**Hand-over after the visit to a control-panel builder**

They mount motor protectors in rows of five and wire the supply from one to the next by hand. They want a three-phase fork busbar that feeds all five at once. Volume is 50,000 a year.

**It must fit**
- Five breakers, each 45 mm wide. Devices stand at both ends, so nothing may pass the 225 mm row.
- Three terminals per breaker, 13.5 mm apart, with M4 clamp screws. The screw axis lies 9.5 mm below the breaker's top, and each terminal mouth is 10 mm wide.
- Longer rows: a second busbar, turned round, must share the last breaker. The clamp takes 3 mm of conductor in all.
- A wiring duct starts 35 mm above the screw axes. Each busbar may be 16 mm deep.
- At most 150 g, because it hangs on the terminals.

**Electrical**
- 690 V, 50/60 Hz, 63 A, with up to 32 A per breaker. The supply may enter at either end.
- 6 kV impulse, pollution degree 3. Under IEC 60947-1 that means 5.5 mm through air and 10 mm over surfaces between phases.
- Short circuit: 50 kA prospective, behind a 63 A fuse that lets through a peak of about 8 kA.
- At most 7 W lost at 63 A from end to end. Surfaces within reach may warm by 50 K, in cabinet air of up to 40 °C.
- Finger-safe (IP20) once fitted.

**Handling**
- Fitted and removed with the supply off, using only a screwdriver. All forks go in together.
- The fitter pushes with up to 250 N spread along the top, and pulls it off with the same force.

**Maker**
A maker of electrical accessories with its own presses, moulding, machining, joining and assembly. Toolmakers, platers, and suppliers of extrusions, castings, springs, fasteners and printed parts are within reach.

## Design

### What the terminals and the voltage leave free

Fifteen forks belong to three conductors, in the order 1-2-3 along the row. Every two conductors must therefore cross on the way to their terminals. That crossing, inside 16 mm of depth, is the main problem.

The terminals settle the forks. Two busbars share a 3 mm clamp, so the copper is 1.5 mm thick. Forks at 13.5 mm pitch need 5.5 mm of air, so they can be at most 8 mm wide. I make them 7.9 mm, which leaves 5.6 mm. The slot is 4.8 mm wide, 0.4 mm clear each side of an M4 screw, and 6 mm deep.

Heights below count from the fork tips. With the slot ends against the screws, the screw axes are at 4 mm and the breaker tops at 13.5 mm.

### Three spines on edge, one behind another

Each phase is one copper comb: a long spine with five necks and forks.

Stacking the spines above one another would keep the body thin. With spines 10 mm high, 1 mm partitions, a floor and a roof, the top would stand about 44 mm above the screws. The duct allows 35 mm.

Standing them one behind another with only air between takes 3 × 1.5 + 2 × 5.5 mm, plus two 1 mm walls. That is 17.5 mm, against 16 mm allowed.

So the spines stand on edge at 4.15 mm pitch with plastic dividers between them. The body is 14 mm deep and 36.8 mm high, forks included.

### How much copper

The spine is 185 × 10 × 1.5 mm, a section of 15 mm². Warm copper gives 0.0215 × 180 / 15 = 0.26 milliohm between the end forks, and two necks add about 0.16. Three phases then lose 3 × 63² × 0.00042 = 5.0 W.

A spine 5.3 mm high (8 mm²) would lose about 7.7 W, over the limit. One 8.2 mm high would lose only 5.6 W, but I estimate that its lid would warm by 45 to 51 K, and 50 K is allowed. Doubling the height of 10 mm would add about 74 g to a 140 g product and break the mass limit.

### Getting the necks past the other spines

All necks leave the fork plane at 15 degrees, which brings the forks flush with the front of the body. A second busbar turned round then lies face to face with the first, and the two forks make 3 mm.

The rear comb's necks run level to the back at 15.9 mm. Their upper face is at 16.65 mm and the other spines start at 25.5 mm, so 8.85 mm of air remains. The middle comb cranks back at 70 degrees from vertical. The front comb only straightens.

The long crank is the weak section when the busbar is pushed on. A force of 250 N over 15 forks is 16.7 N each, on a lever of 10.4 mm. A 5 × 1.5 mm neck then sees 16.7 × 10.4 / 1.875 = 93 MPa. Half-hard copper ETP yields at 200 MPa.

### Why the underside has notches

An extruded cover with a straight lower edge would be cheap to tool. But the necks are only 8.5 mm apart, and along a straight edge that is the whole surface path; 10 mm is needed.

So each neck gets its own pocket, 4 mm high. Notches 2.2 mm wide separate the pockets within a group, and the path up and down a notch is about 16 mm. At pollution degree 3 a gap under 1.5 mm counts as bridged, so the notches must stay wider than that. Short aprons run down in front of the necks into the terminal mouths.

### Keeping 10 mm inside

The middle comb lies close to both dividers. If the outer spines did too, the path from a middle neck round a divider's tip would be about 0.8 + 7.2 = 8 mm. The outer spines therefore lie against the lid's skirts, 1.55 mm or more from the dividers.

Another path runs from a neck up the front wall to the front spine. With the spines starting at 24.5 mm I estimate it at 10 mm, with no margin. They start at 25.5 mm, and the skirts rise with them, which makes it 11 mm.

Crush ribs every 22.5 mm hold them there, biting 0.05 mm a side. The same ribs carry the short circuit. At 8 kA, neighbouring spines push apart with 2×10⁻⁷ × 8000² / 0.00415 = 3100 N/m, or 3.1 N/mm. Between ribs that bends a spine to 3.1 × 22.5² / 12 / 3.75 = 35 MPa. The middle spine's ends reach 13.75 mm past their last ribs and see up to 3.1 × 13.75² / 2 / 3.75 = 78 MPa.

A wedge key in the lid enters a notch at the middle of each spine. It fixes the comb along the row and leaves the ends free to grow. Since all three combs grow alike from their keys, the fork gaps hardly change with heat.

### A tub and a lid

Moulding plastic round the three combs would need pins to hold the spines apart, and each pin would leave a hole down to live copper. I choose an open tub and a lid, both in PA6-GF30 V0, so that they weld together.

Clips would need windows in a 1 mm wall. An ultrasonic weld closes the whole rim instead. The lid carries a band 2 mm high and 0.4 mm a side larger than the mouth, which melts into the wall.

Twelve posts in the tub carry the spines' lower edges. When the fitter pulls the body, the posts lift the copper. When he pushes, the roof takes up 0.1 mm of play and presses on the spines.

### Tooling for 50,000 a year

The combs are blanked from strip and cranked. This asks for one thickness, rounded corners and an inside bend radius of 1.2 mm. The forks of two blanks can interleave, though much of the strip still returns as scrap.

Both plastic parts are injection moulded with 0.5 degrees of draft. The tub's core shuts against the cavity at the 15 exits, so no slides are needed. There are no bought parts; the breakers' own screws hold the busbar.

### Order of assembly

1. Stand the tub in a nest that backs its walls.
2. Lower the rear comb, tipped 3 degrees, and slide its forks forward under the aprons.
3. Add the middle comb, then the front one, upright. Hold the forks on pitch.
4. Press the lid over the spines. It fits either way round, and a comb on the wrong pole misses its key.
5. Weld, gauge the forks, and test continuity and insulation.

### Check against the brief

- **Row of 225 mm:** met, about 221 mm.
- **Terminal pattern:** met; 13.5 and 45 mm pitches, and 0.4 mm left above the breaker tops when the roof is pressed down on the spines.
- **Shared breaker:** met at nominal size, 2 × 1.5 = 3 mm of copper. That is all the clamp takes, so the strip must be ordered with no plus tolerance and the forks kept free of burrs.
- **Height and depth:** met, 32.8 mm above the screw axes and 14 mm deep.
- **Mass:** met by calculation, 140 g of the 150 g allowed.
- **Air, 5.5 mm:** met within one busbar, at 5.6 mm between forks. The 0.1 mm margin makes fork position a size to inspect. On a shared breaker, slot play can bring forks of the two busbars to 4.8 mm, but only down in the terminal mouths, with 13.5 − 10 = 3.5 mm of wall between them. Above the breaker tops there are only necks, 8.5 − 0.8 = 7.7 mm apart. Still to be checked on the breakers: the walls must run unbroken past the fork tips, or the air there is too short.
- **Surface, 10 mm:** to be tested. I estimate 11 mm from a neck up the front wall to the front spine. The 1.55 mm gap at the dividers must also be inspected.
- **Loss:** met by calculation, 5.0 W against 7 W, with the supply at either end.
- **50 K on plastic:** to be tested. I estimate 40 to 46 K at the lid, which leaves as little as 4 K, so this is the least certain target. The slim body causes this. If samples exceed 50 K, the spines must grow taller, for which the 10 g left allow about 1 mm.
- **Short circuit:** to be tested; up to 78 MPa in the spines by calculation.
- **IP20:** to be tested on the breakers. A fork without a breaker needs a separate cover.
- **Push of 250 N:** met when spread, 93 MPa. The same force on one breaker's three forks would bend the rear comb's neck, so the fitter must press along the row.
- **Pull of 250 N:** met when spread in the same way, with about 21 N on each post and the same 93 MPa in the rear comb's necks.
- **Service:** met at nominal pitch. A screwdriver frees it, and a damaged busbar is replaced whole because the weld doesn't open. All forks go in together if each screw stands within 0.4 mm of its nominal place along the row, which is still to be measured on a row of breakers.

Release waits for first samples and their tests. Next:

1. Measure the air and surface paths on first samples, weigh them, and measure where the screws stand on a row of breakers.
2. Run the warmth, short-circuit and IP20 tests, and test insulation with the 6 kV impulse, and the clamp's hold on a shared breaker.

design.py (build123d, millimetres) builds the pieces and their assembly, and ends with product, the parts list, where each made piece names the folder of its shop programs. Its other words: bodies: what moves as one, the first standing still; joins: how the copies of a body hold; order: each copy with the way it comes from, and how far; stands: false if it is held, hung or bolted down; mounted: what a wall, door or bench holds; part_of: the larger machine; carries: the load of its use; yearly: how many are made in a year; spec: the ratings, loads, sizes and flows of such a product; turn: leaves its place by turning; tools: tool points with their payload.

FILE: design.py
"""Three-phase fork busbar for five motor protectors: 63 A, 690 V, 6 kV impulse."""
from math import cos, radians, sin, tan

from build123d import *


# The row of breakers
BREAKERS, BREAKER_PITCH, POLE_PITCH = 5, 45, 13.5
L1, L2, L3 = PHASES = (-1, 0, 1)  # poles from left to right; their spines from rear to front

# Housing; heights count from the fork tips
LENGTH, DEPTH, HEIGHT = 221, 14, 36.8  # for a row of breakers 225 wide
APRON_Z, POCKET_Z, BODY_Z, RIM_Z = 11.7, 14, 18, 35.6
CORNER_R, POCKET_R, APRON_R = 1, 0.5, 0.3
GROUP_W, NOTCH_W, NOTCH_PITCH, POCKET_STEP = 38.4, 2.2, 14.2, 0.6
APRON_W, APRON_PITCH, APRON_TAPER = 8, 13.8, 4
WALL, INSIDE_R, ROOT_R, DRAFT = 1, 0.5, 0.3, 0.5
POST_L, POST_W = 3, 1.2
EXIT_PLAY, LEAD_IN = 0.1, 0.7

# Carrier
LID_INSET, LID_R = 0.15, 0.9
ROOF, TOP_PLAY, LEAD = 1.2, 0.1, 0.3
SKIRT, SKIRT_H, SKIRT_LEAD, SIDE_GAP, END_GAP = 0.95, 10.8, 0.2, 0.1, 0.3
WELD_H, WELD_BITE = 2, 0.4  # the bite into the housing's wall melts in the weld
CHANNEL_W, DIVIDER = 1.6, 1.05
DIVIDER_Z, TONGUE_Z, TONGUE_W = 19.3, 18.3, 9
RIB, RIBS, RIB_PITCH, RIB_LEAD, KNIFE, CRUSH = 1, 10, 22.5, 1, 0.4, 0.05
KEY_W, KEY_H, KEY_TAPER, KEY_NOTCH_H = 1.5, 1.2, 15, 2

# Combs
COPPER, NECK_W = 1.5, 5
FORK_W, SLOT_W, SLOT_H = 7.9, 4.8, 6
SHOULDER_Z, NECK_Z, EDGE_R = 5.5, 7.2, 0.75
JOG_Z, JOG_ANGLE = 7.6, 15  # the forks step forward under the aprons
SPINE_H, BEND_R = 10, 1.2  # a spine of 15 mm2
CRANKS = {L1: (15.9, 90), L2: (15.4, 70)}  # height and angle at which a neck turns back to its spine

SLOPE, JOG_SLOPE = tan(radians(DRAFT)), tan(radians(JOG_ANGLE))
MOUTH_L, MOUTH_D = LENGTH - 2 * WALL, DEPTH - 2 * WALL
EXIT_Y = -DEPTH / 2 + (RIM_Z - POCKET_Z) * SLOPE + WALL
FORK_Y = (COPPER - DEPTH) / 2  # flush with the front, so that a second link, turned round, shares a breaker
ROOF_Z = HEIGHT - ROOF
SPINE_TOP = ROOF_Z - TOP_PLAY
SPINE_L = (BREAKERS - 1) * BREAKER_PITCH + NECK_W
# The outer combs lie at the skirts, over 1.5 mm clear of the dividers, for 10 mm of creepage (IEC 60664-1)
SPINE_PITCH = MOUTH_D / 2 - SIDE_GAP - SKIRT - CHANNEL_W / 2
HANGING = (Align.CENTER, Align.MAX)


def half_depth(z):
    """From the middle to the housing's drafted front or back, at height z."""
    return DEPTH / 2 - (RIM_Z - z) * SLOPE


def back_line(inset):
    """The back from the pockets, which end a step short of it, up to the rim: outside, or inset by the wall."""
    corners = ((POCKET_STEP, POCKET_Z + inset), (POCKET_STEP, BODY_Z + inset), (0, BODY_Z + inset), (0, RIM_Z))
    return [(half_depth(z) - inset - step, z) for step, z in corners]


def downward(z):
    """A sketch plane at height z that faces down."""
    return Plane((0, 0, z), x_dir=(1, 0, 0), z_dir=(0, 0, -1))


def neck_line(phase):
    """The corners (y, z) of a comb's middle line, from the fork's tip to the spine's top."""
    step = -phase * SPINE_PITCH - FORK_Y
    if phase in CRANKS:
        knee_z, angle = CRANKS[phase]
        knee_y = (knee_z - JOG_Z) * JOG_SLOPE
        crank = [(knee_y, knee_z), (step, knee_z + (step - knee_y) / tan(radians(angle)))]
    else:
        crank = [(step, JOG_Z + step / JOG_SLOPE)]
    return [(0, 0), (0, JOG_Z), *crank, (step, SPINE_TOP)]


def comb(phase):
    """One phase: a spine on edge with five cranked forks. The origin lies between the middle fork's tips."""
    with BuildPart() as part:
        # Cranked strip
        with BuildLine(Plane.YZ) as middle:
            FilletPolyline(*neck_line(phase), radius=BEND_R + COPPER / 2)
        with BuildSketch():
            Rectangle(LENGTH, COPPER)
        sweep(path=middle.wire())
        # Spine, necks and forks
        with BuildSketch(Plane.XZ) as outline:
            with Locations((0, SPINE_TOP)):
                Rectangle(SPINE_L, SPINE_H, align=HANGING)
            side = [(FORK_W / 2, 0), (FORK_W / 2, SHOULDER_Z), (NECK_W / 2, NECK_Z), (NECK_W / 2, SPINE_TOP)]
            with GridLocations(BREAKER_PITCH, 0, BREAKERS, 1):
                Polygon(*side, *[(-x, z) for x, z in reversed(side)], align=None)
                SlotOverall(2 * SLOT_H, SLOT_W, rotation=90, mode=Mode.SUBTRACT)
            tips, _, shoulders, necks, roots, ends = outline.vertices().group_by(Axis.Y)
            fillet(tips + shoulders + necks + roots + ends, EDGE_R)
            # Notch for the carrier's key
            with Locations((0, SPINE_TOP)):
                SlotOverall(2 * KEY_NOTCH_H, KEY_W, rotation=90, mode=Mode.SUBTRACT)
        extrude(amount=DEPTH, both=True, mode=Mode.INTERSECT)
    return part.part


def make_comb_l1():
    return comb(L1)


def make_comb_l2():
    return comb(L2)


def make_comb_l3():
    return comb(L3)


def front_outline(inset):
    """The body and its 15 pockets from the front: outside, or inset by the wall."""
    pocket_h = BODY_Z + inset - POCKET_Z
    with BuildSketch() as outline:
        with Locations((0, RIM_Z)):
            Trapezoid(LENGTH - 2 * inset, RIM_Z - BODY_Z - inset, 90 + DRAFT, align=HANGING)
        with Locations((0, BODY_Z + inset)), GridLocations(BREAKER_PITCH, 0, BREAKERS, 1):
            Trapezoid(GROUP_W - 2 * inset, pocket_h, 90 + DRAFT, align=HANGING)
            with GridLocations(NOTCH_PITCH, 0, 2, 1):
                Trapezoid(NOTCH_W + 2 * inset, pocket_h, 90 - DRAFT, align=HANGING, mode=Mode.SUBTRACT)
    return outline.sketch


def end_edges(tub):
    """The front, back and lower edges of both ends of a tub."""
    faces = tub.faces().sort_by(Axis.X)
    return (faces[0].edges() + faces[-1].edges()).sort_by(Axis.Z)[:-2]


def housing_room():
    """The hollow of the housing, with a fork's exit at the front of each pocket's floor."""
    floor = POCKET_Z + WALL
    exit_back = FORK_Y + (POCKET_Z - JOG_Z) * JOG_SLOPE + COPPER / 2 / cos(radians(JOG_ANGLE)) + EXIT_PLAY
    land = exit_back + (WALL - LEAD_IN) * JOG_SLOPE
    with BuildPart() as room:
        with BuildSketch(Plane.XZ):
            add(front_outline(WALL))
        extrude(amount=DEPTH, both=True)
        # Drafted walls and floor; the slanting neck lies between the exit's back and the apron's tip
        with BuildSketch(Plane.YZ) as end:
            Polygon((EXIT_Y, POCKET_Z), (exit_back, POCKET_Z), (land, floor - LEAD_IN),
                    (land + LEAD_IN, floor), *back_line(WALL), (-MOUTH_D / 2, RIM_Z), align=None)
            fillet(end.vertices().sort_by(Axis.X)[-4], ROOT_R)
        extrude(amount=LENGTH, both=True, mode=Mode.INTERSECT)
        fillet(end_edges(room.part), INSIDE_R)
        # Lead-in round the mouth
        with BuildSketch(downward(RIM_Z)):
            RectangleRounded(MOUTH_L + 2 * LEAD, MOUTH_D + 2 * LEAD, INSIDE_R + LEAD)
        extrude(amount=2 * LEAD, taper=45)
    return room.part


def make_housing():
    """A tub with a pocket for each neck and an apron in front of each fork."""
    apron_h = POCKET_Z - APRON_Z
    with BuildPart() as part:
        # Body, pockets and aprons
        with BuildSketch(Plane.XZ) as front:
            add(front_outline(0))
            fillet(front.vertices().group_by(Axis.Y)[0], POCKET_R)
            with Locations((0, POCKET_Z)), GridLocations(BREAKER_PITCH, 0, BREAKERS, 1):
                with GridLocations(APRON_PITCH, 0, len(PHASES), 1):
                    Trapezoid(APRON_W, apron_h, 90 + APRON_TAPER, align=HANGING)
            fillet(front.vertices().group_by(Axis.Y)[0], APRON_R)
        extrude(amount=DEPTH, both=True)
        # Drafted front and back; the aprons are the front wall running on
        with BuildSketch(Plane.YZ) as end:
            Polygon((-half_depth(APRON_Z), APRON_Z), (EXIT_Y - apron_h * tan(radians(APRON_TAPER)), APRON_Z),
                    (EXIT_Y, POCKET_Z), *back_line(0), (-DEPTH / 2, RIM_Z), align=None)
            fillet(end.vertices().sort_by(Axis.X)[-4], CORNER_R)
        extrude(amount=LENGTH, both=True, mode=Mode.INTERSECT)
        # Rounded ends
        fillet(end_edges(part.part), CORNER_R)
        add(housing_room(), mode=Mode.SUBTRACT)
        # Posts between the groups carry the spines
        with BuildSketch(Plane.XY.offset(BODY_Z + WALL)):
            with GridLocations(BREAKER_PITCH, SPINE_PITCH, BREAKERS - 1, len(PHASES)):
                Rectangle(POST_L, POST_W)
        extrude(amount=SPINE_TOP - SPINE_H - BODY_Z - WALL, taper=DRAFT)
    return part.part


def crush_rib(span):
    """A cross rib under the roof, with a knife edge and its lead-in at each end"""
    flank = span / 2 - KNIFE
    with BuildPart() as rib:
        for depth, edge in ((0, span / 2), (SPINE_H - RIB_LEAD, span / 2), (SPINE_H, span / 2 - LEAD)):
            half = RIB / 2 - depth * SLOPE
            with BuildSketch(downward(ROOF_Z - depth)):
                Polygon((0, -edge), (half, -flank), (half, flank), (0, edge), (-half, flank), (-half, -flank),
                        align=None)
        loft(ruled=True)
    return rib.part


def make_carrier():
    """The lid as moulded, with a channel for each spine under it. It fits either way round."""
    skirt_l, skirt_d, skirt_z = MOUTH_L - 2 * END_GAP, MOUTH_D - 2 * SIDE_GAP, RIM_Z - SKIRT_H
    room_l, room_d = skirt_l - 2 * SKIRT, skirt_d - 2 * SKIRT
    flare = 2 * (ROOF_Z - TONGUE_Z) * SLOPE
    grip = COPPER - 2 * CRUSH
    with BuildPart() as part:
        # Flange with rounded top edges
        with BuildSketch(Plane.XY.offset(RIM_Z)):
            RectangleRounded(LENGTH - 2 * LID_INSET, DEPTH - 2 * LID_INSET, CORNER_R)
        extrude(amount=HEIGHT - RIM_Z)
        fillet(part.edges().group_by(Axis.Z)[-1], LID_R)
        # Shear band for the ultrasonic weld
        with BuildSketch(downward(RIM_Z)):
            RectangleRounded(MOUTH_L + 2 * WELD_BITE, MOUTH_D + 2 * WELD_BITE, INSIDE_R + WELD_BITE)
        extrude(amount=WELD_H, taper=DRAFT)
        chamfer(part.edges().group_by(Axis.Z)[0], WELD_BITE)
        # Skirt; it centres the band, and the gap round it traps the weld's flash
        with BuildSketch(downward(RIM_Z)):
            RectangleRounded(skirt_l, skirt_d, INSIDE_R)
        extrude(amount=SKIRT_H, taper=DRAFT)
        # Dividers, with a tongue beside each neck of the middle comb
        with BuildSketch(Plane.XZ):
            with Locations((0, skirt_z)):
                Trapezoid(room_l - 2 * SKIRT, skirt_z - DIVIDER_Z, 90 + DRAFT, align=HANGING)
            with Locations((0, DIVIDER_Z)), GridLocations(BREAKER_PITCH, 0, BREAKERS, 1):
                Trapezoid(TONGUE_W, DIVIDER_Z - TONGUE_Z, 90 + DRAFT, align=HANGING)
        extrude(amount=SPINE_PITCH, both=True)
        # Three channels with lead-ins
        with BuildSketch(Plane.XY.offset(TONGUE_Z)):
            Rectangle(room_l + flare, room_d + flare)
            with GridLocations(0, CHANNEL_W + DIVIDER, 1, 2):
                Rectangle(LENGTH, DIVIDER - flare, mode=Mode.SUBTRACT)
        extrude(amount=ROOF_Z - TONGUE_Z, taper=DRAFT, mode=Mode.SUBTRACT)
        tongues, dividers, skirts, *_ = part.edges().filter_by(Axis.X).group_by(Axis.Z)
        chamfer((tongues + dividers).filter_by_position(Axis.Y, -COPPER, COPPER), LEAD)
        chamfer(skirts.sort_by(SortBy.LENGTH)[-4:], SKIRT_LEAD)
        # Crush ribs grip the spines and keep the outer ones off the dividers
        for span, pitch in ((SPINE_PITCH - grip, SPINE_PITCH), (SKIRT, 2 * SPINE_PITCH + grip + SKIRT)):
            rib = crush_rib(span)
            with GridLocations(RIB_PITCH, pitch, RIBS, 2):
                add(rib)
        # A wedge key sets each comb on its pole at mid-length, and leaves its ends free to grow
        with BuildSketch(downward(ROOF_Z)):
            with Locations([(phase * POLE_PITCH, phase * SPINE_PITCH) for phase in PHASES]):
                Rectangle(KEY_W + 2 * (CRUSH + TOP_PLAY * tan(radians(KEY_TAPER))), CHANNEL_W + DIVIDER)
        extrude(amount=KEY_H, taper=KEY_TAPER)
    return part.part


if __name__ == "__main__":
    assembly = Compound(children=[
        Location((0, 0, 0)) * make_housing(),  # Housing-1
        Location((0, 0, 0)) * make_carrier(),  # Carrier-1
        Location((L1 * POLE_PITCH, FORK_Y, 0)) * make_comb_l1(),  # Comb L1-1
        Location((L2 * POLE_PITCH, FORK_Y, 0)) * make_comb_l2(),  # Comb L2-1
        Location((L3 * POLE_PITCH, FORK_Y, 0)) * make_comb_l3(),  # Comb L3-1
    ])

PLASTIC = {"material": "PA6-GF30 V0", "finish": "#2e2d30 plastic"}
# The strip is half hard (yield 200 MPa), and is brushed and degreased after stamping
METAL = {"material": "copper ETP", "finish": "copper"}
COMBS = ["Comb L1-1", "Comb L2-1", "Comb L3-1"]
# A comb drops behind the front wall, then slides under the aprons along its necks; the deepest goes in tipped
SLIDE, TIP = 5, 3


def way_in(angle):
    return [[0, SLIDE * sin(radians(angle)), SLIDE * cos(radians(angle))], [0, 0, HEIGHT]]


product = {
    "name": "Three-phase fork busbar for five motor protectors",
    "yearly": 50000,
    "pieces": {
        "Housing": {"folder": "housing", **PLASTIC},
        "Carrier": {"folder": "carrier", **PLASTIC},
        "Comb L1": {"folder": "comb_l1", **METAL},
        "Comb L2": {"folder": "comb_l2", **METAL},
        "Comb L3": {"folder": "comb_l3", **METAL},
    },
    "bodies": {"busbar": ["Housing-1", "Carrier-1", *COMBS]},
    "joins": [["Carrier-1", "Housing-1", "weld"],  # ultrasonic, all round the rim
              *[[copy, "Carrier-1", "press"] for copy in COMBS]],
    "order": [  # upright in a nest that backs the walls and holds the forks; the horn bears on the flat lid
        {"put": ["Housing-1"]},
        {"put": COMBS[:1], "turn": {"at": [0, EXIT_Y, APRON_Z], "axis": [1, 0, 0], "angle": TIP},
         "path": way_in(JOG_ANGLE - TIP)},
        *[{"put": [copy], "path": way_in(JOG_ANGLE)} for copy in COMBS[1:]],
        {"put": ["Carrier-1"], "from": [0, 0, 1], "travel": HEIGHT},
    ],
    "stands": False,
    "mounted": COMBS,  # the breakers' terminals clamp the forks
    "part_of": "row of five motor-protective circuit breakers",
    "carries": [{"on": ["Carrier-1"], "newtons": 250}],  # a hand's full force pushes the forks home
    "spec": {
        "size": [LENGTH, DEPTH, HEIGHT], "grams": 140,
        "volts": 690, "amps": 63, "hz": 50, "bil_kv": 6, "cooling": "AN",
        "watts_lost": 5.0,  # with the rated current from end to end
        "ka": 50,  # prospective, behind a 63 A fuse that cuts the peak to 8 kA; assumed
        "ip": 20,  # only with every fork in a terminal or under a cover
        "mates": [[copy, "comb fork", [phase * POLE_PITCH, FORK_Y, APRON_Z], [0, 0, -1]]
                  for copy, phase in zip(COMBS, PHASES)],
        "loads": [{"on": "Housing-1", "newtons": 250, "way": [0, 0, 1]},  # pulled off
                  {"on": "Housing-1", "newtons": 100, "way": [0, 1, 0]}],  # leant on from the front
        # The screws that free it belong to the breakers
        "swap": {"pull": [0, 0, 1], "grip": "Housing-1", "release": "terminal screws", "live": False, "tools": True},
    },
}
